We're starting a service that gauges ship plate without scaffolding, and I need you to design the robot: a crawler on magnetic wheels that takes an ultrasonic probe over the steel while the surveyor stands at a console. We'll build five a year, and I want the first two with surveyors as soon as they hold safely. It has to drive from the floor onto a wall by itself, run overhead, and turn on the spot on floor and wall, through up to 1 mm of paint and scale. On a wall it carries 6 kg of extra tools and still climbs at 3 m a minute. Plates are never true, so one wheel may be 50 mm out of the plane of the other three and must still grip.

The surveyors are approved on a 12 mm, 5 MHz twin-element probe, so use that. It must read plate up to 20 mm below the wheels and 10 degrees off square, 200 readings to a fill of couplant. They want live pictures of the surroundings and of the probe. The console gives 48 V and 420 W down a tether, plus a network line, and has the stop button. If power goes on a wall, the robot stays there and rolls no more than 50 mm. It also needs an anchor for a fall-arrest line: a catch after 0.3 m of slack is 2,800 N.

It goes lengthways through a 600 x 600 mm manhole, one person carries it (under 20 kg, with 250 N on whatever they hold it by), and tanks drip, though we won't dunk it. We have the usual contacts: machine and gear shops, sheet metal, welding, casting, plastics and rubber moulders, printing, plating, circuit boards and the parts catalogues.

# The design

**What the brief comes down to**

I budget 14.5 kg. The pieces add up nearer 16.5 kg, so I size for that plus 6 kg of tools: 22.5 kg, or 221 N. The hard cases are hanging on a wall through 1 mm of paint, leaving an inside corner, turning on a wall, and losing power there.

**1. Aim the magnet, not the wheel**

In a corner a wheel touches floor and wall together. A plain ring-magnet wheel pulling 300 N on each face grips the wall with 0.7 x 300 = 210 N of friction, less than the floor's hold on it, so it climbs only if the rear wheels push hard enough. Electromagnets let go when the current does. So each wheel is a hollow ball, 134 mm across, with permanent magnets inside that turn about the axle. They point at the face that should hold.

- Three neodymium blocks sit on a steel back iron, 0.8 mm inside the shell. With a 2.5 mm aluminium wall and a 1 mm tread, the steel is 4.3 mm away.
- I estimate 300 N a wheel on bare steel and 255 N through 1 mm of paint, to be tested.
- Turning a magnet away takes an estimated 2.8 N m. Its servo is rated 4 N m.
- A passive tilt of 45 degrees each way lets the magnet face plate that slopes along the axle.

Four wheels give 1,020 N, so with all four held the robot stays up on a wall down to a friction of 221/1,020 = 0.22. Its two halves can rock on each other (section 5), so each carries its own tipping moment. Half the robot with all the tools on it is 14.3 kg, or 140 N. With that taken at deck height, 186 mm, and a wheelbase of 188 mm, the upper wheel loses 138 N of its 255.

**2. Keep the magnetic pull out of the gears**

The magnet shaft runs in bearings in the ball's own hubs. The pull passes from shaft to hub to shell to steel and never loads the cheeks that carry the wheel. Larger 6804 bearings join hubs and cheeks.

**3. One more gear stage at the wheels**

Climbing needs 221 N x 0.067 m = 14.8 N m, or 3.7 N m a wheel. Turning is harder: about 6 N m a wheel on the floor with the magnets eased, and briefly 18.5 N m on a wall, both estimates. The bare servo gives 4 N m rated and 9.5 at stall, so it loses.

A flat planetary stage in the cheek, with 46, 17 and 80 teeth of module 0.5, gives 1 + 80/46 = 2.74:1. At 90% efficiency that makes 9.9 N m rated and 23.4 at stall. At stall each mesh carries 9.5 N m / (3 x 11.5 mm) = 275 N, so sun and planets are case-hardened. At rated torque the servo turns at about 21 rpm, which is 3.3 m a minute at the tread.

**4. A pin that drops in when the power goes**

The magnets keep the robot on the wall, but spur gears can be driven backwards, so it could roll down. A spring-applied solenoid pin drops into one of 18 notches in each drive hub. If it drops at the first notch, the worst roll is 20 degrees, or 23 mm. If one pin takes everything, it sees 221 x 67/32 = 463 N of its 800 N.

**5. Two halves on a rocker**

On a rigid frame, a wheel 50 mm out of plane has no steel within its magnet's reach. So the robot is two two-wheeled halves joined by a cross tube, 25.4 mm across with a 6.35 mm wall. The tube is clamped and pinned in the box half and turns in acetal bushes in the tool half. A 50 mm offset needs asin(50/188) = 15.4 degrees; the rocker has 20 each way, good for 64 mm.

**6. A probe that comes down plumb**

A simple swinging arm would tilt the probe by as much as it swings. Here a servo drives two 60 mm cranks and 53 mm links, which move a head on a miniature rail through 107 mm. The shoe parks 71 mm above the wheels' plane and reaches 25 mm below it.

- A second short rail and one spring press the probe with about 12 N at a reading. At a 60 mm lever that is 0.72 N m. Overhead the servo also lifts the head, taken as 1.5 kg, which adds 0.9 N m; it is rated 3.
- A two-axis gimbal gives 15 degrees each way. Its axes lie 9 mm above the shoe's face, so pressing lays the shoe flat.
- The probe stands 0.5 mm off the steel on a lip, with couplant led under its face.

**7. Squeezing the couplant out**

A pump would have to be flushed of gel. A servo-driven cam pressing a soft 350 ml bottle keeps the drive dry. A check valve stops dribble, and an air inlet lets the bottle recover after each stroke.

**8. Supply, stop and leads**

The box converts 48 V to 12 V and 5 V. All servos at rated torque take 18 A, or 216 W. The console's stop loop holds a relay that cuts every servo and brake coil. Driving down a wall returns at most 221 N x 5 m a minute = 18 W, and the gears lose part of that. A 10 ohm resistor laid across the rail at 13.5 V takes 13.5² / 10 = 18 W.

Each lead that crosses the rocker has its own slack. The three leads to the arm's servo pass in front of the cam's sweep. The probe's lead turns up close behind the box and, with the halves level, stays 3 mm inside the wheels' reach; a wider bow would stand 11 mm beyond them and brush a wall approached from there.

**How the pieces are made**

At five robots a year only the tread earns a mould.

- **Turned:** ball halves, hubs, shafts and couplings. The shell halves meet on a plain spigot and are bonded.
- **Milled from 6061:** cheeks, rails, hangers, cranks and head. Cheeks are worked from two faces and tapped from the top.
- **Gears:** sun and planets hobbed and hardened; ring and carrier from quenched and tempered steel.
- **Laser-cut:** servo plates with one bend each, the box floor, back irons, and the right wall, which is aluminium because handle and tether pull on it.
- **Routed phenolic laminate:** deck, lid and the other walls.
- **Printed resin:** guide post, guard, cam and bottle tray, with glued inserts where the resin needs threads.
- **Moulded rubber:** tread halves, parted on a meridian so that a worn one is changed with the ball in place.
- **Bought:** servos, magnets, bearings, rails, solenoids, hoist ring, probe, cameras, computer, gauge and converter.

**Order of assembly**

1. Build each magnet on its cradle and shaft, close the ball round it, bond the seam and add the tread.
2. Fit gears and brake in the drive cheeks, slide both cheeks on, and add the servos.
3. Join the rails by their stays and screw the wheel units under them.
4. Pass the tube through the tool half, clamp the box half on it, then ream and pin.
5. Add deck, arm, probe and couplant gear.
6. Wire the box, swing the rocker to both stops to see that no lead pulls, and tape the seams and the two harness plugs.

For service, the hubs and their bearings come off without opening the bonded seam.

**Check against the brief**

- **Floor to wall, overhead, turning:** missed as it stands for the turn on a wall; the rest is to be tested. A turn on a wall through 1 mm of paint leaves an estimated 34 N on the lightest wheel, the thinnest margin here, and works the hardest wheel above its rated torque. That is the top wheel, whose magnet isn't eased at all. A pull 34 N short there would lift it and could drop the robot, so the magnets must be made stronger, by an amount to be worked out from the measured pull. That asks still more torque of the hardest wheel, which stalls at 23.4 N m, and of the servos that turn the magnets, both to be checked. At height the robot always runs on its fall-arrest line, with the anchor proof-loaded first.
- **6 kg on a wall:** to be tested, since it rests on the estimated pull. The deck has no free threads, so the tools need brackets on the frame's T-slots.
- **3 m a minute:** met, 3.3 at the rated 9.9 N m a wheel, of which the climb needs only 3.7.
- **50 mm out of plane:** swing met, 64 mm; the grip there rests on the estimated pull and is to be tested.
- **Probe 20 mm below, 10 degrees off square:** reach met. The shoe touches down to 25 mm, has nearly 12 N on it at 20 mm, and swings 15 degrees. The probe is the approved 12 mm, 5 MHz twin-element type. The readings themselves are to be tested.
- **200 readings:** to be tested; at about 1 ml each the bottle holds 350.
- **Pictures:** met where there is light, by a mast camera and a probe camera; to be tested in the dark. Each camera has a ring of white LEDs round its lens, since a separate lamp would need a lead of its own and a new entry to the box, whose grommet is full. A ring gives 50 lm, or about 50 / 3.14 = 16 cd straight ahead. The mast camera looks down from 0.44 m above the plate, so at the edge of its 120-degree view, 0.76 m out, the plate gets 16 x 0.5⁴ / 0.44² = 5 lux. That is just what the cameras are bought to work from, with no margin, so if the pictures fail in the dark the rings must be brighter.
- **48 V, 420 W:** met at rated torque, where servos, brakes and the 5 V side take at most 216 + 10 + 25 = 251 W before losses. At its current limits the converter gives 360 + 25 = 385 W, which leaves 35 W for its own loss and the tether's. Those are still to be worked out, and the 12 V limit lowered if they come to more. The network line and the stop loop come in by the same plug, both to be tested.
- **Roll after power loss:** to be tested; 23 mm if the pins drop at their first notch, 47 mm at the second.
- **Fall arrest, 2,800 N:** to be proof-loaded. The hoist ring is rated 3,900 N; rail, saddles, tube, pin and collars must be proved with it.
- **Manhole:** met, about 322 mm wide and 517 high for an opening of 600 x 600.
- **Mass:** met, about 16.5 kg of the 20 allowed, to be weighed.
- **Carrying, 250 N:** to be tested on the handle and its wall.
- **Drips:** missed as it stands. The cameras and the toggle switch are sealed types, and the two harness plugs are wound in self-fusing tape, since a plain webcam, switch or plug has no rating against water. The two deck servos and the brake solenoids have none either. For the servos I still have to find sealed types, one of them with an idler, or work out a jacket that leaves the horns free. The solenoids need a sealed type of the same size, since the 0.5 mm to the servo behind them leaves no room for a cap. The box relies on tape and split seals, to be tested.

Two more weak spots. The rocker stop is shared by two collars only if their slots line up, so its pin and a single collar's screw must be worked out for the whole 57 N m of a catch. And the probe's lead clears a wall behind the box only with the halves level: it runs some 190 mm above the axles, so once the box half tips back by about a degree, the 3 mm are gone and it brushes that wall. Its gland has to move off the back wall, for instance to the lid.

The model that follows still has the magnets I began with, and deck servos and brake solenoids that are open to drips. I won't release it to surveyors until the wall turn and both weak spots are settled, the servos and solenoids are protected and the tests above are passed; the test in the dark holds back only work there.

design.py (build123d, millimetres) builds the pieces and their assembly, and ends with product, the parts list, where each made piece names the folder of its shop programs. Its other words: bodies: what moves as one, the first standing still; joins: how the copies of a body hold; joints: a tree, each at 0 in the pose drawn; stops: copies that meet at the end of a range; loops: pins that close a linkage; couples: gears, screws, belts and cables; rolls: how it runs on the floor; springs: their two ends; cables: drawn only; order: each copy with the way it comes from, and how far; show: about six seconds of the product at work; along: threaded on before the wire is fixed; bends: pressed aside as the other moves; yearly: how many are made in a year; spec: the ratings, loads, sizes and flows of such a product; drives: what moves each axis; tools: tool points with their payload; tolerances: datums, sizes and fits that matter, by piece. Part 1 of 5:

FILE: design.py
"""Magnetic-wheel inspection crawler: four ball wheels with steerable magnets, a control box and an ultrasonic probe arm."""

import math
from collections import defaultdict
from itertools import product as grid

from build123d import *


# ---- Layout. x runs along the axles, y along the travel; the tool half is at -x, the box half at +x
SPAN = 525
BALL_R = 67
BALL_Y = 94  # half the wheelbase
HALF_W, HALF_L = 160, 246  # the deck and the box, in plan
LEAD = 0.5  # lead-in of seats and shaft ends
GRIP = 0.01  # by which a seat is tighter than the bearing or pin pressed into it
JOURNAL_GRIP = 0.005  # by which a journal is larger than its bearing's bore (k5), or a small dowel than its reamed hole (m6)
SLIP = 0.01  # play at the ring that stands still against the load, so that no bearing is pressed through its balls (g6, H7)

# ---- Drive servo and its plates; x from the ball's centre, z from the axle
SERVO_L, SERVO_W, SERVO_H = 49, 33.5, 58.5
SERVO_BELOW = 13.75  # from the output down to the end of the case
SERVO_TOP = SERVO_H - SERVO_BELOW
SERVO_FACE = 82
BALL_X = SPAN / 2 - SERVO_FACE - SERVO_L
SERVO_SEAMS = (26, 40)  # from the face
SERVO_HOLES_X = (16, 38)
SERVO_SIDE_Z = (7, 40)
SERVO_TOP_Y = (-11, 11)
SERVO_THREAD = 4.5  # depth of the holes in a servo's case
HORN_D, HORN_PROUD, HORN_T, HORN_PCD = 26, 2.5, 5.5, 22
SPINDLE, SPINDLE_COLLAR = (10, 4), (14, 2)  # the output shaft, held in the case by its own bearings
SERVO_PLATE_T, SERVO_PLATE_R = 1.21, 1.3  # stock sheet, and its inside bend radius
SERVO_PLATE_L = 29.5  # from the cheek
SIDE_PLATE_Z = (2.5, 13, 44)  # end of the leg, lower edge, upper edge
SIDE_PLATE_LEG = 9
SIDE_FLANGE_Y, SIDE_FLANGE_Z = 23.3, (18, 39)
TOP_PLATE_W, TOP_FLANGE_Z, TOP_FLANGE_TOP = 32, 51.3, 55
FLANGE_HOLE = 3.2  # wide, so that a servo finds its place by its coupling before the screws are tightened

# ---- Ball; z of these pieces runs along the axle from the ball's centre
TREAD_T, TREAD_SEAM, BOND = 1, 0.3, 0.05
SHELL_R = BALL_R - TREAD_T
SHELL_BORE_R = SHELL_R - 2.5
FLAT = 56  # the ball is cut flat here
END_WALL_IN = FLAT - 3
SEAM_D, SEAM_L = 129.4, 6  # the spigot that centres the halves and is bonded
HUB_SEAT, HUB_T, HUB_SCREWS, HUB_SINK = 58, 2.5, 6, 1
HUB_D, HUB_PCD, HUB_BEARING_X = {"Drive": 68, "Idle": 46}, {"Drive": 50, "Idle": 38}, {"Drive": 54, "Idle": 64}
HUB_BOSS_D = {"Drive": 56, "Idle": HUB_D["Idle"]}
SPIGOT_D, SPIGOT_END, SHAFT_BEARING_X = {"Drive": 44, "Idle": 26}, 51, {"Drive": 46, "Idle": 51}
HUB_RECESS_D, HUB_RECESS_X, HUB_NOSE_D = 39, 53, 24  # the drive hub's bearings lie inside the ball, which leaves the cheek to the gears
SEAL_Z, SEAL_W, SEAL_CORD, SEAL_DEPTH = 55.5, 2, 1.5, 1.2
HUB_SHOULDER_D = 23
HUB_BEARING = (20, 32, 7)  # 6804, rubber-sealed
SHAFT_BEARING = (10, 19, 5)  # 6800, rubber-sealed, which closes the idle hub
TILT_BEARING, TILT_FLANGE = (6, 13, 5), (15, 1)  # F686
SQUARE, SQUARE_FROM, SQUARE_TO = 8, 71, 78  # driven end of the magnet shaft
COUPLING_D, COUPLING_T, COUPLING_BOSS_D, COUPLING_BOSS = 29, 2.5, 15, 4.5
FLOAT, SHAFT_FLOAT = {"Drive": 0.2, "Idle": 0.4}, 0.2  # end play of a ball toward each cheek, and of the magnet shaft toward each hub

# ---- Final drive and brake of a wheel; x from the ball's centre, y and z from the axle
# A planetary stage in grease: the servo turns the sun, the ring is keyed in the cheek, and the carrier turns the hub.
MODULE, PRESSURE_ANGLE, BACKLASH, GEAR_W, GEAR_PLAY = 0.5, 20, 0.05, 5, 0.1
SUN_TEETH, PLANET_TEETH, PLANETS = 46, 17, 3
RING_TEETH = SUN_TEETH + 2 * PLANET_TEETH
PLANET_PCD = MODULE * (SUN_TEETH + PLANET_TEETH)
WHEEL_RATIO, WHEEL_EFFICIENCY = 1 + RING_TEETH / SUN_TEETH, 0.9
PLANET_PIN, PLANET_BORE = (4, 8), 4.04
GEAR_CASE_D, GEAR_CASE_X, PLANET_ROOM = 40, 63, (41.6, 0.6)
CARRIER_D, CARRIER_T, CARRIER_BORE, CARRIER_RELIEF = 38.5, 3.5, 10.5, (17, 1.5)
CARRIER_X = GEAR_CASE_X + GEAR_PLAY
GEAR_X = CARRIER_X + CARRIER_T + GEAR_PLAY
REDUCER_X = GEAR_X + GEAR_PLAY  # the ring's seat
REDUCER_D, REDUCER_BORE = 46, 39.3  # the ring's teeth are shortened to clear the planets' roots
REDUCER_EAR_R, REDUCER_EAR_W, REDUCER_EAR_ANGLES = 25.5, 6, (50, 130)
COVER_D, COVER_T, COVER_ARM_W, COVER_PCD, COVER_ANGLES = 38, 2.3, 6, 53, (66, 114, 270)
DRIVE_HEX, DRIVE_STUB_D, DRIVE_SOCKET_X = 14, 16, (52, 62)  # a hexagon in the hub, and one in the sun
SUN_FLANGE_T, SUN_HEX_L, SUN_HEX_D, SUN_HEX_R = 1.5, 5.8, 15.5, 0.6
NECK_SEAL_X, NECK_SEAL_W, NECK_SEAL_CORD, NECK_SEAL_DEPTH = 73.8, 1.3, 1, 0.8
BRAKE_Z, BRAKE_D, BRAKE_L, BRAKE_FLANGE_T, BRAKE_SCREW_Y = 32, 13, 17.5, 1.5, (-10.5, 10.5)
BRAKE_PIN_D, BRAKE_STROKE, BRAKE_NOTCHES, BRAKE_NOTCH_W = 4, 3, 18, 7

# ---- Magnet gimbal; the magnets point to -z
SHAFT_MID_D, SHAFT_MID, SHAFT_D, SHAFT_FLATS, SHAFT_FLAT_L = 14, 30, 12, 12, 14
TILT = 45
CRADLE_W, CRADLE_L, CRADLE_FLOOR, CRADLE_T = 26, 56, -23, 7  # the floor meets the shaft at TILT
CRADLE_GAP, CRADLE_ARM, CRADLE_BOSS_R = 15, 7, 10
CIRCLIP_T, CIRCLIP_GROOVE_D, CIRCLIP_GROOVE_W = 0.7, 5.7, 0.9  # DIN 471, 6 x 0.7
TILT_PIN_L, TILT_FACE = 36, CRADLE_GAP / 2 + CRADLE_ARM + TILT_FLANGE[1]
IRON_T, IRON_W, IRON_L = 6.35, 36, 62
IRON_Z = CRADLE_FLOOR - CRADLE_T - IRON_T
MAGNET_W, MAGNET_GAP = 38, 0.8
MAGNET_R = SHELL_BORE_R - MAGNET_GAP
MAGNET_PITCH, MAGNET_MID_L, MAGNET_SIDE_L, MAGNET_SEAT = 21, 22, 20, -43.5
MAGNET_TURN = 90

# ---- Cheeks, rails and rocker
CHEEK_IN, CHEEK_OUT, CHEEK_W = 64, 73, 54
CHEEK_TOP, CHEEK_HEAD, CHEEK_BELOW, CHEEK_CORNER = 70, 11, 22, 16
CHEEK_SCREW_Y = (-19, 19)
CHEEK_POCKET, CHEEK_BOSS_D, GEAR_CASE_WALL = 6, 37, 1.5
DRIVE_CHEEK_BELOW, DRIVE_CHEEK_CORNER = 31, 22  # round the ring gear
CHEEK_DOWEL, CHEEK_DOWEL_X, CHEEK_DOWEL_IN, DOWEL_SLOT = (4, 10), 61, 6.5, (6, 4.04)  # it sets the cheek along the axle, in a slot of the rail
RAIL_W, RAIL_H = 18, 19
RAIL_IN = CHEEK_OUT - RAIL_W
RAIL_Z = BALL_R + CHEEK_TOP
RAIL_MID = RAIL_Z + RAIL_H / 2
RAIL_SCREW_X, RAIL_SINK = 67.5, 7
RAIL_POCKETS_Y, RAIL_POCKET = (-94, -34, 34, 94), 15
STAY_D, STAY_Y, STAY_THREAD = 9.525, (-52, 52), 9  # two stays set the rails of a half apart
RAIL_LAND = 1.5  # shoulders under the rail, which set the cheeks square and the hanger in the middle
EYE_THREAD, EYE_HOLE, EYE_COLLAR, EYE_SWIVEL = (8, 32), 8.5, (19, 9), (13, 25, 12)  # swivel hoist ring M8, for the fall-arrest line
EYE_BAR, EYE_WIDE, EYE_REACH = 9.5, 34, 48  # its bail, on the bar's centre line
ROCKER_Z, ROCKER_SWING = 106, 20
TUBE_D, TUBE_WALL, TUBE_PLUG_L = 25.4, 6.35, 10.5
CROSS_PIN = (6, 40)  # through the outer cap and the tube into the saddle
CROSS_PIN_HOLE = CROSS_PIN[0] - 2 * GRIP
HANGER_W, HANGER_SCREW_Y = 44, (-14, 14)
CAP_H, CAP_GAP, CAP_SCREW_Y = 17, 1, (-17.5, 17.5)
BUSH_D, BUSH_L, BUSH_FLANGE_D, BUSH_FLANGE_T = 30, RAIL_W + 1, 38, 2
COLLAR_T, COLLAR_R, COLLAR_FAN_R, COLLAR_FLAT = 10, 19, 29, 18
COLLAR_PLAY = 0.2
COLLAR_FACES = (RAIL_IN + BUSH_L + COLLAR_PLAY, RAIL_IN - BUSH_FLANGE_T - COLLAR_PLAY)  # both on the outer hanger's bush; the inner one floats
STOP_PIN_R, STOP_PIN_D, STOP_PIN_L, STOP_SLOT_W = 23, 5, 40, 5.6

# ---- Frame of each half
BEAM = 20  # T-slot profile 20 x 20, slot 6
BEAM_SLOT = ((3.1, 10), (3.1, 8.2), (5.5, 8.2), (5.5, 6.7), (2.7, 3.9))  # half of one slot
BEAM_BORE, BEAM_THREAD = 4.2, 12
BEAM_Z = RAIL_Z + RAIL_H
END_BEAM_Y = (HALF_L - BEAM) / 2
SIDE_BEAM_L = HALF_L - 2 * BEAM
FRAME_SCREW_Y = (-60, 60)
FRAME_SCREWS = list(grid((-RAIL_SCREW_X, RAIL_SCREW_X), FRAME_SCREW_Y))
FRAME_TOP = BEAM_Z + BEAM
DECK_T, DECK_SINK = 10, 5.5
DECK_Z = FRAME_TOP + DECK_T

# ---- Control box; x and y from its middle, z from the top of the frame
PANEL_T, WALL_H = 3, 89
FLOOR_T = 4.76  # stock plate, which also carries the converter's heat away
POST, LID_BLOCK_L = 16, 56
POST_X, POST_Y = (HALF_W - POST) / 2 - PANEL_T, (HALF_L - POST) / 2 - PANEL_T
POSTS = list(grid((-POST_X, POST_X), (-POST_Y, POST_Y)))
FRONT_SCREW_Z, SIDE_SCREW_Z = (20, 57), (38, 72)
LID_BLOCK_Z, LID_BLOCK_SCREW_Y = WALL_H - POST / 2, (-9, 9)
SILL_SINK, SILL_ROOF = 14, 3
SILL_SCREW_Y, SILL_SCREW_Z = 5, -4.5
SWITCH_AT = (29, 73.5)  # x, z on the front wall
SWITCH_PIVOT, SWITCH_TILT = 7.8, 13
SOCKET_AT = (45, 55)  # y, z on the right wall
GROMMET_AT, GROMMET_D, GROMMET_PCD = (44, 46), 32, 22  # y, z on the left wall
BUS_D, WIRE_D, BRAKE_LEAD_D, USB_D, TETHER_D, DATA_D, LINE_D = 6, 3, 4, 3.5, 5.5, 5, 4  # of the leads
BUS_BEND_R = 20  # of the servo leads over their plugs on the board
GROMMET_WAYS = [(angle, BUS_D) for angle in (190, 235, 280, 325)] + [(angle, BRAKE_LEAD_D) for angle in (2, 32)] + [(angle, WIRE_D) for angle in (62, 92, 122)] + [(152, USB_D)]
TAPE_T, TAPE_LAP, TAPE_FOOT = 0.2, 6, 10  # sealing tape over the seams
GLAND_AT, GLAND_D = (48, 60), 16  # x, z on the back wall
HANDLE_Y, HANDLE_Z, HANDLE_D, HANDLE_REACH, HANDLE_R, HANDLE_THREAD = (-95, 25), 24, 7.938, 36, 12, 9
BOOT_TIE_X, HANDLE_TIE_Y, TIE_LOOP, TAIL_LEAN = 72, -24, (20, 10), 14  # cable ties on the tether
WIDE_TIE_W, THIN_TIE_W, THIN_TIE_T = 7.6, 2.5, 1
BOARD_AT, BOARD_L, BOARD_W, BOARD_T, BOARD_HOLES = (0, -2), 132, 76, 1.6, (124, 68)
BUS_SOCKETS, POWER_SOCKET, LOGIC_SOCKET = [(19 * k, 28) for k in range(-2, 3)], (52, -24), (-42, -32)  # on the board
STOP_SOCKET, BRAKE_SOCKETS, DUMP_SOCKET = (-20, -32), [(-46, 0), (-27, 0)], (55, 24)
COMPUTER_AT, COMPUTER_L, COMPUTER_W, COMPUTER_HOLES = (-18, -74), 85, 56, (58, 49)
COMPUTER_HOLES_X = 3.5 + (COMPUTER_HOLES[0] - COMPUTER_L) / 2  # the holes begin 3.5 from the end that has no ports
PORTS, PORT_Z, PORT_DEEP, PORT_PLUG_L = ((-18, (11.7, 8)), (1, (12, 4.5)), (19, (12, 4.5))), 8, 9, 30  # y and mouth of the RJ45 and two USB-A sockets
CONVERTER_AT, CONVERTER_SIZE, CONVERTER_HOLES = (-10, 72), (74, 64, 26), 86
FUSE_AT, DUMP_AT = (54, 75), (50, 98)
STANDOFF, STACK, STANDOFF_STUD, MODULE_T = 10, 20, 4, 1.6

# ---- Cameras, on action-camera arms: prongs 3 thick, M5 screws
PRONG, PRONG_R = 3, 7.5
FOOT_L, FOOT_W, FOOT_T, FOOT_SCREW_Y, FOOT_BOSS = 50, 18, 4, (-18, 18), 5
MAST_PIVOT, CAMERA_PIVOT = 19, 13  # height of each foot's hinge
MAST_Y, MAST_L, MAST_WINDOWS = 22, 170, (51, 103, 147)
MAST_TIE_X, MAST_TIES_Z, MAST_TIE_LOOP = -8.5, (47, 146), (11, 7)  # round the mast camera's lead and one side of a window
ADAPTER_L = 21
CAMERA_FOOT_AT = (-33, 264)  # y, z on the head plate
CAMERA_ARM_L, CAMERA_ARM_SLOPE = 80, 45
BALL_HEAD_L, BALL_HEAD_NECK = 43, 22
CAMERA, CAMERA_TILT, CAMERA_TURN = 41, 36, 14
CAMERA_LEDS, CAMERA_LED_D = (27, 8), 4  # a ring of white LEDs round the lens

# ---- Probe arm
DECK_SERVO_W, DECK_SERVO_L, DECK_SERVO_H, DECK_SERVO_ABOVE = 37, 44, 61, 14
DECK_SERVO_HOLES = list(grid((-10, 10), (-4, -36)))  # y, z in each side
CRANK_X, CRANK_Z = -190, 271
CRANK_L, CRANK_ANGLE, CRANK_RANGE = 60, 121, (-10, 100)
CRANK_T, CRANK_W, CRANK_BOSS_R, CRANK_SINK = 8, 28, 19, 3
CRANK_Y = DECK_SERVO_L / 2 + HORN_PROUD
LINK_L, LINK_W, LINK_T, LINK_END, LINK_SINK = 53, 25, 9, 13, 3.2
LINK_Y = CRANK_Y + CRANK_T + 1
ARM_BEARING = (6, 19, 6)  # 626
PIVOT_SPIGOT, PIVOT_COLLAR_D = 3, 9
CRANK_RING = (18, 26, 3)  # bore, diameter and height of the resin ring round the pivot's screw
SLIDE_X = -245.5  # the links' lower pivots


def crank_pin(turn=0):
    angle = math.radians(CRANK_ANGLE + turn)
    return CRANK_X + CRANK_L * math.cos(angle), CRANK_Z + CRANK_L * math.sin(angle)


def slide_height(turn=0):
    x, z = crank_pin(turn)
    return z - math.sqrt(LINK_L**2 - (x - SLIDE_X) ** 2)


SLIDE_Z = slide_height()
HEAD_RANGE = [round(slide_height(turn) - SLIDE_Z, 1) for turn in reversed(CRANK_RANGE)]
BASE_T, BASE_W, BASE_X, BASE_TONGUE_W = 6, 46, (-236, -207, -136), 28
BASE_TOP = DECK_Z + BASE_T
BASE_SCREWS = [(-195, -10), (-195, 10)]
BRACKET_T, BRACKET_W, BRACKET_H, BRACKET_END = 4, 42, 80, -138
BRACKET_X = CRANK_X + DECK_SERVO_W / 2
BRACKET_SCREWS = [(-152.5, -11), (-152.5, 11)]
GUIDE_X, GUIDE_WALL, GUIDE_Z = -244, 8, (161, 305)  # seat of the linear rail
GUIDE_RIB_LOW = 172
BUFFER, BUFFER_AT, END_STOP_T = (10, 3), (-250, 11.3), 5  # a rubber buffer beside each end of the rail stops the carriage
GUIDE_RIB_Y, GUIDE_RIB_X, GUIDE_SHOULDER, GUIDE_FOOT_T = (14.5, 19), (-255.5, -212), 240, 6.5
GUIDE_SCREWS = [(-222, -7), (-222, 7)]
LINEAR_W, LINEAR_H, LINEAR_PITCH, LINEAR_SINK = 12, 8, 25, 4.5  # miniature profile rail, size 12
CARRIAGE_H, CARRIAGE_W, CARRIAGE_L, CARRIAGE_HOLES = 13, 27, 34.7, list(grid((-10, 10), (-7.5, 7.5)))
YOKE_X, YOKE_T, YOKE_H, YOKE_NOTCH, YOKE_SINK = GUIDE_X - CARRIAGE_H, 8, 60, 9, 3
YOKE_W = 2 * (CRANK_Y + CRANK_T)
EAR_H, EAR_R, EAR_SCREW_Z = 44, 13.5, (-16, 16)
EAR_Y = CRANK_Y + CRANK_T / 2
SPACER_L, SPACER_Y = 17, (0.3, 13)
SPACER_MID = sum(SPACER_Y) / 2
STACK_SCREWS = list(grid((-SPACER_MID, SPACER_MID), (-23, 15)))  # y, z from the slide's pivot
PAD_Z, PAD_SCREW_Z = (-33, 21), (-15, 8)
HEAD_X, HEAD_T, HEAD_W, HEAD_Z, HEAD_SINK = YOKE_X - YOKE_T - SPACER_L, 11, 84, (233, 315), 5
HEAD_FACE = HEAD_X - HEAD_T
SHELF_T, SHELF_W, SHELF_L, SHELF_BACK, SHELF_BACK_Z = 6, 70, 26, 10, (-17, 8)
SHELF_Y, SHELF_SCREWS = (-22, 28), [(-31, 3), (31, 3)]
ROD_X, ROD_Y, ROD_D, ROD_STUD = -301, (-13, 13), 7.938, 10
ROD_SLOT, ROD_THREAD = 9, 10  # the rods pass the shelf without touching it
PROBE_RAIL_L, PROBE_GIVE = 60, 8  # a second size 12 rail, on the head plate
PROBE_RAIL_Z = HEAD_Z[0] + PROBE_RAIL_L / 2
SLIDER_T, SLIDER_FOOT_T, SLIDER_H, SLIDER_Y = 5, 6, 42, (-18, 27)
SPRING_D, SPRING_WIRE, SPRING_FITTED, SPRING_FREE, SPRING_COILS, SPRING_Y = 9, 0.8, 24, 41, 12, 21.5  # 0.54 N/mm: 9 N at rest, 12 N at a reading
SPRING_POST_D, SPRING_POST_HEAD = (5, 6.8), (10, 6)  # the step between its diameters stops the slider

# ---- Probe holder; z from the middle screw of its front plate
PROBE_X, GIMBAL_Z, GIMBAL_SWING = -316, 104, 15
HOLDER, HOLDER_Z, HOLDER_BORE, HOLDER_PLATE_T = 38, (-26.6, 24), 32, 1.9  # the shoe meets the underside at GIMBAL_SWING
HOLDER_THROAT, HOLDER_THROAT_Z = 28, -12
HOLDER_CORNER = ROD_X - PROBE_X
ARCH_W, ARCH_TOP, OVAL_W, OVAL_H = 18, -7, 12, 20
PIVOT_PLATE_SCREWS = [(-9.5, 16), (9.5, 16)]
WINDOW_PLATE_SCREWS = [(-13, -21), (13, -21)]
# Both axes lie 9 above a shoe 32 wide: pressing lays the probe flat from 15 degrees at a friction of up to 1, and from 8 degrees up to 1.3
PIVOT_Z, PIVOT_PIN, PIVOT_PIN_IN = -24, (2, 6), 11
RING_SIZE, RING_H, RING_OPENING = (27.6, 25.4), 4, (20.2, 18.4)
SHOE, SHOE_Z, SHOE_R = 32, (-33, -31), 3
SLEEVE_D, SLEEVE_TOP, SLEEVE_SCREW_Z, NOZZLE_Z = 18, -6, -10.5, -17.5  # the nozzle clears the ring
PROBE_D, PROBE_Z, GEL_D, GEL_Z = 12, (-32.5, -1.5), 13.4, (-28, -14.5)
# The probe stands on a lip, 0.5 off the steel, and is read from echo to echo. Couplant comes down a port at -y, crosses the pocket under the face and drives the air out at +y.
FILM_D, GEL_WAY, GEL_PORT_Y = 10, 3.2, -5.7
PROBE_PLUGS = ((4.4, 19), (5.4, 12))  # diameters and heights
# Four springs on the shoe's corners, 0.4 N/mm each, hold it square with 4 N mm a degree; on a wall its weight gives 3 N mm
CENTRING_AT = list(grid((-12.4, 12.4), (-12.4, 12.4)))
CENTRING_D, CENTRING_WIRE, CENTRING_FITTED, CENTRING_FREE, CENTRING_COILS, CENTRING_SINK = 4, 0.4, 16.5, 21, 12, 0.7
CENTRING_Z = SHOE_Z[1] - CENTRING_SINK
NOZZLE_D, NOZZLE_L, NOZZLE_BORE, BARB_D, BARB_L = 4, 12, 2.5, 4.8, 4  # for a 6 x 4 tube
ROD_Z = GIMBAL_Z + HOLDER_Z[1] + HOLDER_PLATE_T
ROD_L = HEAD_Z[0] - ROD_Z

# ---- Guard, couplant gear and coupler clamp on the deck
GUARD_W, GUARD_H, GUARD_FRONT, GUARD_WALL, GUARD_WING, GUARD_DEEP = 157, 61, -121, 22, 19, 87
GUARD_SLOT, GUARD_SLOT_Z, GUARD_FOOT = (108, 37), 30.5, 8
GUARD_SCREWS = list(grid((-69, 69), (-110, -44)))
CAM_AT = (-82, 4, 253)  # middle of the cam's servo, on its axis
CAM_SEMI, CAM_CENTRE, CAM_SLANT, CAM_WALL, CAM_RANGE = (45, 35), (-25, 9), -25, 2.5, (0, 50)
CAM_DEEP, CAM_RIM, CAM_HUB_R, CAM_HUB_L, CAM_WEB, CAM_ARM_ANGLE = 66, 6, 18, 20, 4, 146
MOUNT_X, MOUNT_Y, MOUNT_T, MOUNT_WALL, MOUNT_TOP = (-120, -50), (-22, 24), 8, 6, 264
MOUNT_SCREWS = [(-111, -10), (-111, 14), (-73, -4)]
BOTTLE_X, BOTTLE_Y, BOTTLE_W, BOTTLE_H, BOTTLE_R, BOTTLE_WALL = (-178, -30), 91, 84, 33, 13, 0.5
BOTTLE_NECK_D, BOTTLE_NECK_L = 20, 18
DIP_WEIGHT, DIP_X, DIP_D = (10, 12), -52, 6  # on the dip tube's end, so that it lies in the gel however the robot hangs
TRAY_X, TRAY_W, TRAY_T, TRAY_LIP, TRAY_WALL = (-183, -20), 95, 5, 16, 5
TRAY_SINK, TRAY_END_H = 2.4, 24
TRAY_SCREWS = list(grid((-168, -92), (72, 106)))
STRAP_X, TIE_W, TIE_T = -151, 4.8, 1.3
BOTTLE_Z = DECK_Z + TRAY_T + BOTTLE_H / 2
COUPLER_AT, COUPLER_D = (-29, -111.5, 187), 13
CLAMP_H, CLAMP_JAW, CLAMP_GAP, CLAMP_SCREW_X, CLAMP_FOOT_Y = 18, 8.5, 1, (-15, 15), (16, 27)
DECK_EDGE = HALF_W / 2 - BALL_X
CLAMP_FOOT_Z, CLAMP_FOOT_T, CLAMP_CORNER = FRAME_TOP + DECK_T / 2, 4, 4

# ---- Standard parts
PITCH = {2.5: 0.45, 3: 0.5, 4: 0.7, 5: 0.8, 8: 1.25}
TAP_DRILL = {2.5: 2.05, 3: 2.5, 4: 3.3, 5: 4.2, 8: 6.8}
CLEAR = {2.5: 2.9, 3: 3.4, 4: 4.5, 5: 5.5}
SINK = {2.5: 5, 3: 6, 4: 8, 5: 9}
CAP_HEAD = {2.5: (4.5, 2), 3: (5.5, 2.5), 4: (7, 3), 5: (8.5, 4)}  # diameter, key
BUTTON_HEAD = {2.5: (4.7, 1.4, 1.5), 3: (5.7, 1.65, 2), 4: (7.6, 2.2, 2.5)}  # diameter, height, key
INSERT_D, INSERT_L = 4, 6
GLUE_PLAY = 0.3  # of a printed seat round what is glued into it
WASHER = {3: (3.2, 7, 0.5), 4: (4.3, 9, 0.8), 5: (5.3, 10, 1), 8: (8.4, 16, 1.6)}

X, Y, Z = Vector(1, 0, 0), Vector(0, 1, 0), Vector(0, 0, 1)
UP, DOWN = (Align.CENTER, Align.CENTER, Align.MIN), (Align.CENTER, Align.CENTER, Align.MAX)
BOTH = (-1, 1)


# ======== Features ========
def facing(point, way, across=None):
    """A place at point whose z axis looks along way."""
    return Location(Plane(origin=point, z_dir=way, x_dir=across or (Y if abs(Vector(way).normalized().X) > 0.9 else X)))


def upright(point, way):
    """The same on a wall: its y axis points up."""
    return facing(point, way, Z.cross(way))


def block(xs, ys, zs, mode=Mode.ADD):
    with Locations((min(xs), min(ys), min(zs))):
        Box(*(max(v) - min(v) for v in (xs, ys, zs)), align=Align.MIN, mode=mode)


def about(size, middle=0):
    return middle - size / 2, middle + size / 2


def circle_of(diameter, count, start=0):
    return [(diameter / 2 * math.cos(a), diameter / 2 * math.sin(a)) for a in (math.radians(start + 360 * k / count) for k in range(count))]


def boss(points, way, d, height):
    with Locations(*[facing(p, way) for p in points]):
        Cylinder(d / 2, height, align=UP)


def holes(points, way, d, depth):
    """Holes into a face that looks along way."""
    with Locations(*[facing(p, way) for p in points]):
        Cylinder(d / 2, depth, align=DOWN, mode=Mode.SUBTRACT)


def seat(points, way, d, depth, lead=LEAD):
    """A fitting bore with its lead-in."""
    holes(points, way, d, depth)
    with Locations(*[facing(p, way) for p in points]):
        Cone(d / 2, d / 2 + lead, lead, align=DOWN, mode=Mode.SUBTRACT)


def tapped(points, way, d, depth):
    """Blind threads, drilled two pitches deeper."""
    holes(points, way, d, depth)
    holes(points, way, TAP_DRILL[d], depth + 2 * PITCH[d])


def insert_seats(points, way, depth):
    """Holes in resin for glued-in M3 inserts."""
    holes(points, way, INSERT_D + GLUE_PLAY, depth)


def counterbored(points, way, d, through, sink):
    holes(points, way, CLEAR[d], through)
    holes(points, way, SINK[d], sink)


def turned(*steps, mode=Mode.ADD):
    """A body of revolution about z, through points (diameter, z)."""
    with BuildSketch(Plane.XZ) as half:
        Polygon(*[(d / 2, z) for d, z in steps], align=None)
    revolve(half.sketch, Axis.Z, mode=mode)


def groove(root_d, zs, outer_d):
    turned((root_d, zs[0]), (outer_d, zs[0]), (outer_d, zs[1]), (root_d, zs[1]), mode=Mode.SUBTRACT)


def square_end(size, start, end):
    """Four flats on a driven end, which goes into a square hole of this size."""
    with BuildSketch(Plane.XY.offset(start)) as flats:
        Rectangle(2 * size, 2 * size)
        Rectangle(size - 0.06, size - 0.06, mode=Mode.SUBTRACT)
    extrude(flats.sketch, end - start, mode=Mode.SUBTRACT)


def hexagon_end(play, start, end):
    """Six flats on a stub of the final drive."""
    with BuildSketch(Plane.XY.offset(start)) as flats:
        Circle(DRIVE_STUB_D / 2 + 1)
        RegularPolygon((DRIVE_HEX - play) / 2, 6, major_radius=False, mode=Mode.SUBTRACT)
    extrude(flats.sketch, end - start, mode=Mode.SUBTRACT)


def gear_outline(teeth, inner_d=None, outer_d=None, thinner=BACKLASH / 2):
    """Involute teeth, the first of them on +x; each flank is one arc."""
    pitch = MODULE * teeth / 2
    base = pitch * math.cos(math.radians(PRESSURE_ANGLE))
    radii = (inner_d / 2 if inner_d else pitch - 1.25 * MODULE, pitch, outer_d / 2 if outer_d else pitch + MODULE)
    involute = lambda r: math.tan(math.acos(min(1, base / r))) - math.acos(min(1, base / r))

    def flank(k, s):
        angles = [(k + s / 4) * math.tau / teeth + s * (involute(pitch) - involute(r) - thinner / 2 / pitch) for r in radii]
        return [(r * math.cos(a), r * math.sin(a)) for r, a in zip(radii, angles)]

    with BuildSketch() as outline:
        with BuildLine():
            for k in range(teeth):
                rising, falling = flank(k, -1), flank(k, 1)[::-1]
                ThreePointArc(*rising)
                RadiusArc(rising[-1], falling[0], -radii[-1])
                ThreePointArc(*falling)
                RadiusArc(falling[-1], flank(k + 1, -1)[0], -radii[0])
        make_face()
    return outline.sketch


# ======== Standard parts ========
def key_socket(top, key, depth):
    with BuildSketch(Plane.XY.offset(top)) as hexagon:
        RegularPolygon(key / 2, 6, major_radius=False)
    extrude(hexagon.sketch, -depth, mode=Mode.SUBTRACT)


def make_cap_screw(d, length):  # ISO 4762
    head, key = CAP_HEAD[d]
    with BuildPart() as screw:
        turned((0, -length), (0.76 * d, -length), (d, 0.12 * d - length), (d, 0), (head, 0), (head, 0.9 * d), (head - 0.2 * d, d), (0, d))
        key_socket(d, key, 0.55 * d)
    return screw.part


def make_button_screw(d, length):  # ISO 7380
    head, high, key = BUTTON_HEAD[d]
    with BuildPart() as screw:
        turned((0, -length), (0.76 * d, -length), (d, 0.12 * d - length), (d, 0), (head, 0), (head, 0.15 * high), (0.9 * head, 0.45 * high), (0.45 * head, high), (0, high))
        key_socket(high, key, 0.6 * high)
    return screw.part


def make_set_screw(d, length):  # ISO 4026
    with BuildPart() as screw:
        turned((0, -length), (0.76 * d, -length), (d, 0.12 * d - length), (d, 0), (0, 0))
        key_socket(0, d / 2, d / 2)
    return screw.part


def make_anchor_bolt():
    """The hoist ring's bush, washer and screw."""
    (d, length), (collar, high), (bore, outside, wide) = EYE_THREAD, EYE_COLLAR, EYE_SWIVEL
    top = high + wide
    with BuildPart() as bolt:
        turned((0, -length), (d - 2, -length), (d, 1 - length), (d, 0), (collar, 0), (collar, high), (bore, high), (bore, top), (outside, top), (outside, top + 2), (bore, top + 2),
               (bore, top + 2 + d), (0, top + 2 + d))
        key_socket(top + 2 + d, 6, 4)
    return bolt.part


EYE_PIVOT = EYE_COLLAR[1] + EYE_SWIVEL[2] / 2


def make_anchor_eye():
    """The hoist ring's swivel, with its bail hanging toward -y."""
    bore, outside, wide = EYE_SWIVEL
    side, straight = EYE_WIDE / 2, EYE_REACH - EYE_WIDE / 2
    with BuildPart() as eye:
        with BuildLine(Plane.XY.offset(EYE_PIVOT)) as bail:
            Line((side, EYE_BAR / 2), (side, -straight))
            ThreePointArc((side, -straight), (0, -EYE_REACH), (-side, -straight))
            Line((-side, -straight), (-side, EYE_BAR / 2))
        with BuildSketch(Plane((side, EYE_BAR / 2, EYE_PIVOT), z_dir=Y)):
            Circle(EYE_BAR / 2)
        sweep(path=bail.wire())
        boss([(-side, 0, EYE_PIVOT)], X, 6, EYE_WIDE)  # the bail also folds on these pins, into line with any pull
        boss([(0, 0, EYE_COLLAR[1] + 0.1)], Z, outside, wide - 0.2)
        holes([(0, 0, EYE_COLLAR[1])], -Z, bore + 0.2, wide)
    return eye.part


def make_spring(d, wire, length):
    with BuildPart() as spring:
        turned((d - 2 * wire, 0), (d, 0), (d, length), (d - 2 * wire, length))
    return spring.part


def make_insert():
    with BuildPart() as insert:
        turned((3, 0), (INSERT_D, 0), (INSERT_D, -INSERT_L), (3, -INSERT_L))
    return insert.part


def make_washer(d):  # ISO 7089
    bore, outside, thick = WASHER[d]
    with BuildPart() as washer:
        turned((bore, 0), (outside, 0), (outside, thick), (bore, thick))
    return washer.part


def make_nut(d, flats, height):
    with BuildPart() as nut:
        with BuildSketch():
            RegularPolygon(flats / 2, 6, major_radius=False)
            Circle(d / 2, mode=Mode.SUBTRACT)
        extrude(amount=height)
        turned((0, 0), (flats, 0), (1.2 * flats, 0.06 * flats), (1.2 * flats, height - 0.06 * flats), (flats, height), (0, height), mode=Mode.INTERSECT)
    return nut.part


def make_lock_nut():  # ISO 7040 M8
    with BuildPart() as nut:
        add(make_nut(8, 13, 6.8))
        turned((8, 6.8), (12.2, 6.8), (12.2, 8.3), (10.4, 9.2), (8, 9.2))
    return nut.part


def make_buffer():
    d, high = BUFFER
    with BuildPart() as buffer:
        Cone(d / 2 - 0.8, d / 2, high, align=DOWN)
    return buffer.part


def make_dowel(d, length):  # ISO 2338
    with BuildPart() as pin:
        Cylinder(d / 2, length, align=UP)
        chamfer(pin.edges().filter_by(GeomType.CIRCLE), d / 10)
    return pin.part


def make_cross_pin():  # ISO 8735, drawn out by its M4 thread
    with BuildPart() as pin:
        add(make_dowel(*CROSS_PIN))
        holes([(0, 0, 0)], -Z, 4, 6)
    return pin.part


def make_bearing_ring(size, inner):
    bore, outside, width = size
    race = bore + 0.32 * (outside - bore)
    small, large = (bore, race) if inner else (race + 0.5, outside)
    with BuildPart() as ring:
        turned((small, 0), (large, 0), (large, width), (small, width))
        chamfer(ring.edges().filter_by(GeomType.CIRCLE).filter_by(lambda e: abs(2 * e.radius - (bore if inner else outside)) < 0.01), 0.25)
    return ring.part


def make_flanged_ring():
    """The outer ring of a tilt bearing."""
    (_, outside, width), (flange, thick) = TILT_BEARING, TILT_FLANGE
    with BuildPart() as ring:
        add(make_bearing_ring(TILT_BEARING, False))
        turned((outside - 1, width - thick), (flange, width - thick), (flange, width), (outside - 1, width))
    return ring.part


def make_seal(outside, cord):
    with BuildPart() as ring:
        Torus((outside - cord) / 2, cord / 2)
    return ring.part


def make_circlip():  # DIN 471, 6 x 0.7
    inner = CIRCLIP_GROOVE_D / 2
    with BuildPart() as ring:
        with BuildSketch():
            with Locations((0, 0.25)):
                Circle(inner + 1)
            with Locations((-1.95, -1.7), (1.95, -1.7)):
                Rectangle(2.4, inner + 2.7, align=(Align.CENTER, Align.MAX))
            Circle(inner + 2.7, mode=Mode.INTERSECT)
            Circle(inner, mode=Mode.SUBTRACT)
            Rectangle(1.5, 9, align=(Align.CENTER, Align.MAX), mode=Mode.SUBTRACT)
            with Locations((-1.95, -3.9), (1.95, -3.9)):
                Circle(0.6, mode=Mode.SUBTRACT)
        extrude(amount=CIRCLIP_T)
    return ring.part


def make_standoff(d, flats, length):
    with BuildPart() as standoff:
        with BuildSketch():
            RegularPolygon(flats / 2, 6, major_radius=False)
        extrude(amount=length)
        boss([(0, 0, 0)], -Z, d, STANDOFF_STUD)
        holes([(0, 0, length)], Z, d, 6.5)
    return standoff.part


# ======== Ball ========
def shell_half(kind):
    rim = lambda r, z: (math.sqrt(r**2 - z**2), z)
    with BuildPart() as half:
        with BuildSketch(Plane.XZ):
            with BuildLine():
                RadiusArc((SHELL_R, 0), rim(SHELL_R, FLAT), -SHELL_R)
                Polyline(rim(SHELL_R, FLAT), (HUB_BOSS_D[kind] / 2, FLAT), (HUB_BOSS_D[kind] / 2, HUB_SEAT), (0, HUB_SEAT), (0, END_WALL_IN), rim(SHELL_BORE_R, END_WALL_IN))
                RadiusArc(rim(SHELL_BORE_R, END_WALL_IN), (SHELL_BORE_R, 0), SHELL_BORE_R)
                Line((SHELL_BORE_R, 0), (SHELL_R, 0))
            make_face()
        revolve(axis=Axis.Z)
        seat([(0, 0, HUB_SEAT)], Z, SPIGOT_D[kind], HUB_SEAT)
        holes([(*p, HUB_SEAT) for p in circle_of(HUB_PCD[kind], HUB_SCREWS)], Z, 3, HUB_SEAT - END_WALL_IN)
    return half.part


def make_drive_shell():
    bore, spigot, end = 2 * SHELL_BORE_R, SEAM_D - 2 * BOND, 0.2 - SEAM_L
    with BuildPart() as half:
        add(shell_half("Drive"))
        turned((bore, 0), (bore, end), (spigot - 2 * LEAD, end), (spigot, end + LEAD), (spigot, 0))
    return half.part


def make_idle_shell():
    with BuildPart() as half:
        add(shell_half("Idle"))
        seat([(0, 0, 0)], -Z, SEAM_D, SEAM_L, 0.3)
    return half.part


def make_tread():
    """Half of the tread, parted on a meridian; the axle runs along x."""
    with BuildPart() as tread:
        with BuildSketch():
            Circle(BALL_R)
            Circle(SHELL_R + BOND, mode=Mode.SUBTRACT)
            Rectangle(2 * FLAT, BALL_R, align=(Align.CENTER, Align.MIN), mode=Mode.INTERSECT)
        revolve(axis=Axis.X, revolution_arc=180)
        split(bisect_by=Plane.XY.offset(TREAD_SEAM / 2))
    return tread.part


def hub(kind, floor, end):
    """Its journal rises from floor to end."""
    _, outside, width = SHAFT_BEARING
    spigot, journal, shoulder, nose = SPIGOT_D[kind] - 0.04, HUB_BEARING[0] + JOURNAL_GRIP, HUB_BEARING_X[kind], SHAFT_BEARING_X[kind]
    flange, face = HUB_D[kind], HUB_SEAT + HUB_T
    with BuildPart() as body:
        turned((0, SPIGOT_END), (spigot - 2 * LEAD, SPIGOT_END), (spigot, SPIGOT_END + LEAD), (spigot, HUB_SEAT), (flange, HUB_SEAT), (flange, face), (0, face))
        if floor < face:
            holes([(0, 0, face)], Z, HUB_RECESS_D, face - floor)
            boss([(0, 0, SPIGOT_END)], -Z, HUB_NOSE_D, SPIGOT_END - nose)
        turned((0, floor), (HUB_SHOULDER_D, floor), (HUB_SHOULDER_D, shoulder), (journal, shoulder), (journal, end - LEAD), (journal - 2 * LEAD, end), (0, end))
        groove(SPIGOT_D[kind] - 2 * SEAL_DEPTH, about(SEAL_W, SEAL_Z), SPIGOT_D[kind] + 1)
        seat([(0, 0, nose)], -Z, outside - GRIP, width)
        holes([(0, 0, nose)], -Z, outside - 2.5, width + 1)
        counterbored([(*p, face) for p in circle_of(HUB_PCD[kind], HUB_SCREWS)], Z, 3, HUB_T, HUB_SINK)
    return body.part


def make_drive_hub():
    start, end = DRIVE_SOCKET_X
    with BuildPart() as body:
        add(hub("Drive", HUB_RECESS_X, end))
        key_socket(end, DRIVE_HEX, end - start)
        with BuildSketch(Plane.XY.offset(HUB_SEAT)):  # notches for the brake's pin
            with PolarLocations(BRAKE_Z, BRAKE_NOTCHES, 90):
                SlotCenterPoint((BRAKE_NOTCH_W / 2, 0), (0, 0), BRAKE_NOTCH_W)
        extrude(amount=HUB_T, mode=Mode.SUBTRACT)
    return body.part


def make_idle_hub():
    with BuildPart() as body:
        add(hub("Idle", HUB_SEAT + HUB_T, HUB_BEARING_X["Idle"] + HUB_BEARING[2]))
        holes([(0, 0, SPIGOT_END)], -Z, SHAFT_BEARING[0] + 0.5, SQUARE_TO - SPIGOT_END)
    return body.part


def make_coupling():
    """Its face z = 0 lies on the horn, and the rim centres it there."""
    with BuildPart() as coupling:
        turned((0, 0), (HORN_D + 0.1, 0), (HORN_D + 0.1, -1), (COUPLING_D, -1), (COUPLING_D, COUPLING_T), (COUPLING_BOSS_D, COUPLING_T),
               (COUPLING_BOSS_D, COUPLING_T + COUPLING_BOSS), (0, COUPLING_T + COUPLING_BOSS))
        block(about(SQUARE), about(SQUARE), (0, COUPLING_T + COUPLING_BOSS), Mode.SUBTRACT)
        holes([(*p, COUPLING_T) for p in circle_of(HORN_PCD, 4)], Z, CLEAR[2.5], COUPLING_T)
    return coupling.part


# ======== Final drive and brake ========
# At the servo's stall a mesh carries 275 N: 390 MPa at the roots and 1340 on the flanks (870 at the rated torque). The hub's hexagon then bears 80 MPa (34 rated).
HORN_X = SERVO_FACE - HORN_PROUD
SUN_REACH = HORN_X - GEAR_X
PLANET_PLACES = circle_of(PLANET_PCD, PLANETS)
COVER_SCREWS = [circle_of(COVER_PCD, 1, angle)[0] for angle in COVER_ANGLES]
COVER_SPIGOT = CHEEK_OUT - REDUCER_X - GEAR_W


def make_sun_coupling():
    """Its face z = 0 lies on the horn. Its neck centres the servo in the gear cover; the sun floats on its hexagon, which may stand 0.8 further in or out."""
    with BuildPart() as coupling:
        turned((0, 0), (HORN_D + 0.1, 0), (HORN_D + 0.1, -1), (COUPLING_D, -1), (COUPLING_D, SUN_FLANGE_T), (DRIVE_STUB_D, SUN_FLANGE_T), (DRIVE_STUB_D, SUN_REACH - SUN_HEX_L),
               (SUN_HEX_D, SUN_REACH - SUN_HEX_L), (SUN_HEX_D, SUN_REACH - LEAD), (SUN_HEX_D - 2 * LEAD, SUN_REACH), (0, SUN_REACH))
        groove(DRIVE_STUB_D - 2 * NECK_SEAL_DEPTH, about(NECK_SEAL_W, HORN_X - NECK_SEAL_X), DRIVE_STUB_D + 1)
        hexagon_end(0.16, SUN_REACH - SUN_HEX_L, SUN_REACH)
        holes([(*p, SUN_FLANGE_T) for p in circle_of(HORN_PCD, 4)], Z, CLEAR[2.5], SUN_FLANGE_T)
    return coupling.part


def sun_socket():
    with BuildSketch() as socket:
        RegularPolygon(DRIVE_HEX / 2, 6, major_radius=False)
        fillet(socket.vertices(), SUN_HEX_R)
    return socket.sketch


def make_reducer_sun():
    with BuildPart() as sun:
        extrude(gear_outline(SUN_TEETH), GEAR_W, dir=Z)
        extrude(sun_socket(), GEAR_W, mode=Mode.SUBTRACT)
    return sun.part


def make_reducer_planet():
    with BuildPart() as planet:
        extrude(gear_outline(PLANET_TEETH), GEAR_W, dir=Z)
        holes([(0, 0, GEAR_W)], Z, PLANET_BORE, GEAR_W)
    return planet.part


def reducer_outline(play=0):
    """The ring gear with the two ears that key it in the cheek."""
    with BuildSketch() as outline:
        Circle(REDUCER_D / 2 + play)
        for angle in REDUCER_EAR_ANGLES:
            with PolarLocations(REDUCER_EAR_R / 2, 1, angle):
                SlotCenterToCenter(REDUCER_EAR_R, REDUCER_EAR_W + 2 * play)
        fillet(outline.vertices().filter_by(lambda v: v.Y > 1 and abs(math.hypot(v.X, v.Y) - REDUCER_D / 2 - play) < 0.01), 1.7 - play)
    return outline.sketch


def ring_gaps():
    return gear_outline(RING_TEETH, REDUCER_BORE, MODULE * (RING_TEETH + 2.5), -BACKLASH / 2)


def make_reducer_ring():
    with BuildPart() as ring:
        extrude(reducer_outline(), GEAR_W - GEAR_PLAY)
        extrude(ring_gaps(), GEAR_W, dir=Z, mode=Mode.SUBTRACT)
    return ring.part

def make_reducer_carrier():
    """z runs along the axle from the ball's centre."""
    end, face = DRIVE_SOCKET_X[0], CARRIER_X + CARRIER_T
    with BuildPart() as carrier:
        turned((CARRIER_BORE, end), (DRIVE_STUB_D - 2 * LEAD, end), (DRIVE_STUB_D, end + LEAD), (DRIVE_STUB_D, CARRIER_X), (CARRIER_D, CARRIER_X), (CARRIER_D, face), (CARRIER_BORE, face))
        holes([(0, 0, face)], Z, *CARRIER_RELIEF)
        hexagon_end(0.06, end, CARRIER_X - LEAD)
        seat([(*p, face) for p in PLANET_PLACES], Z, PLANET_PIN[0] - 2 * GRIP, CARRIER_T, 0.2)
    return carrier.part


def make_gear_cover():
    """z = 0 lies on the cheek; the spigot goes into the ring's seat with liquid gasket."""
    with BuildPart() as cover:
        with BuildSketch() as outline:
            Circle(COVER_D / 2)
            for angle in COVER_ANGLES:
                with PolarLocations(COVER_PCD / 4, 1, angle):
                    SlotCenterToCenter(COVER_PCD / 2, COVER_ARM_W)
            fillet(outline.vertices().filter_by(lambda v: abs(v.Y) > 1 and abs(math.hypot(v.X, v.Y) - COVER_D / 2) < 0.01), 2)
        extrude(amount=COVER_T)
        boss([(0, 0, 0)], -Z, REDUCER_D, COVER_SPIGOT)
        seat([(0, 0, COVER_T)], Z, DRIVE_STUB_D + 0.1, COVER_T + COVER_SPIGOT)
        holes([(*p, COVER_T) for p in COVER_SCREWS], Z, CLEAR[2.5], COVER_T)
    return cover.part


def make_brake_solenoid():
    """z = 0 is the face that the pin leaves by."""
    seat_l = CHEEK_OUT - CHEEK_IN
    with BuildPart() as solenoid:
        Cylinder(BRAKE_D / 2, BRAKE_L, align=UP)
        with BuildSketch(Plane.XY.offset(seat_l)):
            SlotCenterToCenter(BRAKE_SCREW_Y[1] - BRAKE_SCREW_Y[0], 6)
        extrude(amount=BRAKE_FLANGE_T)
        holes([(y, 0, seat_l) for y in BRAKE_SCREW_Y], -Z, CLEAR[2.5], BRAKE_FLANGE_T)
        holes([(0, 0, 0)], -Z, BRAKE_PIN_D + 0.06, BRAKE_L - 2)
    return solenoid.part


def make_brake_pin():
    """Drawn back by the coil; without current the solenoid's spring pushes it into a notch of the hub."""
    with BuildPart() as pin:
        turned((0, -BRAKE_STROKE), (BRAKE_PIN_D - 0.6, -BRAKE_STROKE), (BRAKE_PIN_D, 0.3 - BRAKE_STROKE), (BRAKE_PIN_D, BRAKE_L - 2), (0, BRAKE_L - 2))
    return pin.part


# ======== Magnet gimbal ========
def make_magnet_shaft():
    journal, end = SHAFT_BEARING[0] - SLIP, SHAFT_BEARING_X["Drive"] + SHAFT_BEARING[2]
    short, shoulder = [SHAFT_BEARING_X[kind] - SHAFT_FLOAT for kind in ("Drive", "Idle")]
    with BuildPart() as shaft:
        turned((0, -end), (journal - 2 * LEAD, -end), (journal, LEAD - end), (journal, -short), (SHAFT_D, -short), (SHAFT_D, -SHAFT_MID - 1), (SHAFT_MID_D, -SHAFT_MID),
               (SHAFT_MID_D, SHAFT_MID), (SHAFT_D, SHAFT_MID + 1), (SHAFT_D, shoulder), (journal, shoulder), (journal, SQUARE_TO - LEAD), (journal - 2 * LEAD, SQUARE_TO),
               (0, SQUARE_TO))
        square_end(SQUARE, SQUARE_FROM, SQUARE_TO)
        block((SHAFT_FLATS / 2, SHAFT_MID_D), about(SHAFT_MID_D), about(SHAFT_FLAT_L), Mode.SUBTRACT)  # the drill starts here
        seat([(SHAFT_FLATS / 2, 0, 0)], X, TILT_BEARING[0] - 0.02, SHAFT_MID_D, 0.3)
    return shaft.part


def make_tilt_pin():
    d, face = TILT_BEARING[0] + JOURNAL_GRIP, TILT_FACE
    with BuildPart() as pin:
        Cylinder(d / 2, TILT_PIN_L)
        chamfer(pin.edges().filter_by(GeomType.CIRCLE), 0.3)
        for s in BOTH:
            groove(CIRCLIP_GROOVE_D, (s * (face - 0.1), s * (face - 0.1 + CIRCLIP_GROOVE_W)), d + 1)
    return pin.part


def make_cradle():
    face = CRADLE_GAP / 2 + CRADLE_ARM
    with BuildPart() as cradle:
        with BuildSketch(Plane.XZ):
            Circle(CRADLE_BOSS_R)
            Rectangle(2 * CRADLE_BOSS_R, -CRADLE_FLOOR, align=(Align.CENTER, Align.MAX))
        extrude(amount=face, both=True)
        block(about(CRADLE_W), about(CRADLE_GAP), (CRADLE_FLOOR, CRADLE_BOSS_R), Mode.SUBTRACT)
        block(about(CRADLE_W), about(CRADLE_L), (CRADLE_FLOOR - CRADLE_T, CRADLE_FLOOR))
        for s in BOTH:
            seat([(0, s * face, 0)], Y * s, TILT_BEARING[1] - GRIP, CRADLE_ARM, 0.3)
        holes([(0, k * MAGNET_PITCH, CRADLE_FLOOR) for k in (-1, 0, 1)], Z, 4, CRADLE_T)
    return cradle.part


def make_back_iron():
    with BuildPart() as iron:
        with BuildSketch():
            RectangleRounded(IRON_W, IRON_L, 2)
        extrude(amount=IRON_T)
        holes([(0, k * MAGNET_PITCH, IRON_T) for k in (-1, 0, 1)], Z, CLEAR[4], IRON_T)
    return iron.part


def make_magnet(middle, length):
    """A block of the Halbach row, its face ground to the inside of the shell and its edges bevelled to clear the end walls at full tilt."""
    reach = (END_WALL_IN - MAGNET_GAP) / math.cos(math.radians(TILT))
    with BuildPart() as magnet:
        with BuildSketch(Plane.XZ.offset(-middle)):
            Polygon((0, -reach), *[(s * MAGNET_W / 2, z) for s in (1, -1) for z in (MAGNET_W / 2 - reach, IRON_Z)[::s]], align=None)
        extrude(amount=(length - 0.1) / 2, both=True)
        Sphere(MAGNET_R, rotation=(0, 90, 0), arc_size3=360, mode=Mode.INTERSECT)
        counterbored([(0, middle, -MAGNET_R)], -Z, 4, MAGNET_R, MAGNET_R + MAGNET_SEAT)
    return magnet.part


# ======== Drive servos ========
HORN_HOLES = circle_of(HORN_PCD, 8)


def make_horn():
    with BuildPart() as horn:
        Cylinder(HORN_D / 2, HORN_T, align=DOWN)
        holes([(*p, 0) for p in HORN_HOLES], Z, 2.5, HORN_T)
        holes([(0, 0, 0)], Z, 8, 2)
        key_socket(-2, 2.5, 1.5)
    return horn.part


def make_drive_horn():
    with BuildPart() as horn:
        add(make_horn())
        boss([(0, 0, -HORN_T)], -Z, *SPINDLE)
        boss([(0, 0, -HORN_T - SPINDLE[1])], -Z, *SPINDLE_COLLAR)
    return horn.part


DRIVE_SERVO_HOLES = [((x, s * SERVO_W / 2, z), Y * s) for x, s, z in grid(SERVO_HOLES_X[:1], BOTH, SERVO_SIDE_Z)] + [((x, y, SERVO_TOP), Z) for x,
        y in grid(SERVO_HOLES_X, SERVO_TOP_Y)]


def make_drive_servo():
    with BuildPart() as case:
        block((0, SERVO_L), about(SERVO_W), (-SERVO_BELOW, SERVO_TOP))
        chamfer(case.edges().filter_by(Axis.X), 1.5)
        with BuildSketch(*[Plane.YZ.offset(x) for x in SERVO_SEAMS]):
            with Locations((0, SERVO_H / 2 - SERVO_BELOW)):
                Rectangle(SERVO_W + 1, SERVO_H + 1)
                RectangleRounded(SERVO_W - 0.6, SERVO_H - 0.6, 3, mode=Mode.SUBTRACT)
        extrude(amount=0.3, mode=Mode.SUBTRACT)
        holes([(0, 0, 0)], -X, HORN_D + 0.2, HORN_T - HORN_PROUD + 0.1)
        holes([(HORN_T - HORN_PROUD, 0, 0)], -X, SPINDLE[0] + 0.06, SPINDLE[1])
        holes([(HORN_T - HORN_PROUD + SPINDLE[1] - 0.1, 0, 0)], -X, *[size + 0.2 for size in SPINDLE_COLLAR])
        for point, way in DRIVE_SERVO_HOLES:
            holes([point], way, 2.5, SERVO_THREAD)
    return case.part


def bent_plate(leg, flange, width):
    """An angle in the x-y plane: the leg lies on y = 0, and the flange on x = 0 reaches out along +y."""
    with BuildSketch() as section:
        Polygon((0, 0), (leg, 0), (leg, SERVO_PLATE_T), (SERVO_PLATE_T, SERVO_PLATE_T), (SERVO_PLATE_T, flange), (0, flange), align=None)
        fillet(section.vertices().sort_by_distance((SERVO_PLATE_T, SERVO_PLATE_T, 0))[0], SERVO_PLATE_R)
        fillet(section.vertices().sort_by_distance((0, 0, 0))[0], SERVO_PLATE_R + SERVO_PLATE_T)
    extrude(Pos(0, 0, width[0]) * section.sketch, width[1] - width[0], dir=Z)


PLATE_SCREW_X = SERVO_FACE - CHEEK_OUT + SERVO_HOLES_X[0]


def make_side_plate():
    end, lower, upper = SIDE_PLATE_Z
    with BuildPart() as plate:
        bent_plate(SERVO_PLATE_L, (CHEEK_W - SERVO_W) / 2, (lower, upper))
        block((SERVO_PLATE_L - SIDE_PLATE_LEG, SERVO_PLATE_L), (0, SERVO_PLATE_T), (end, lower))
        fillet(plate.edges().filter_by(Axis.Y).filter_by(lambda e: e.center().X > SERVO_PLATE_L / 2 and (e.center().X < SERVO_PLATE_L - 1 or e.center().Z != lower)), 3)
        holes([(PLATE_SCREW_X, 0, z) for z in SERVO_SIDE_Z], -Y, CLEAR[2.5], SERVO_PLATE_T)
        holes([(0, SIDE_FLANGE_Y - SERVO_W / 2, z) for z in SIDE_FLANGE_Z], -X, FLANGE_HOLE, SERVO_PLATE_T)
    return plate.part


def make_mirrored_side_plate():
    with BuildPart() as plate:
        add(make_side_plate())
        mirror(about=Plane.XZ, mode=Mode.REPLACE)
    return plate.part


def make_top_plate():
    with BuildPart() as plate:
        bent_plate(SERVO_PLATE_L, TOP_FLANGE_TOP - SERVO_TOP, about(TOP_PLATE_W))
        fillet(plate.edges().filter_by(Axis.Y).group_by(Axis.X)[-1], 3)
        holes([(PLATE_SCREW_X, 0, z) for z in SERVO_TOP_Y], -Y, CLEAR[2.5], SERVO_PLATE_T)
        holes([(0, TOP_FLANGE_Z - SERVO_TOP, z) for z in SERVO_TOP_Y], -X, FLANGE_HOLE, SERVO_PLATE_T)
    return plate.part


# ======== Chassis ========
FLANGE_SCREWS = [(s * SIDE_FLANGE_Y, z) for s, z in grid(BOTH, SIDE_FLANGE_Z)] + [(y, TOP_FLANGE_Z) for y in SERVO_TOP_Y]


def cheek_blank(below, corner):
    w = CHEEK_W / 2
    with BuildPart() as cheek:
        with BuildSketch(Plane.YZ.offset(CHEEK_IN)):
            Polygon((-w, CHEEK_TOP), (-w, corner - below), (corner - w, -below), (w - corner, -below), (w, corner - below), (w, CHEEK_TOP), align=None)
        extrude(amount=CHEEK_OUT - CHEEK_IN, dir=X)
        block((RAIL_IN, CHEEK_IN), (-w, w), (CHEEK_TOP - CHEEK_HEAD, CHEEK_TOP))
        holes([(CHEEK_OUT, *p) for p in FLANGE_SCREWS], X, 2.5, CHEEK_OUT - CHEEK_IN)
        tapped([(RAIL_SCREW_X, y, CHEEK_TOP) for y in CHEEK_SCREW_Y], Z, 5, 10)
        seat([(CHEEK_DOWEL_X, 0, CHEEK_TOP)], Z, CHEEK_DOWEL[0] - 2 * GRIP, CHEEK_DOWEL_IN, 0.3)
        holes([(CHEEK_DOWEL_X, 0, CHEEK_TOP)], Z, CHEEK_DOWEL[0] - 0.2, CHEEK_DOWEL_IN + 0.6)
    return cheek.part
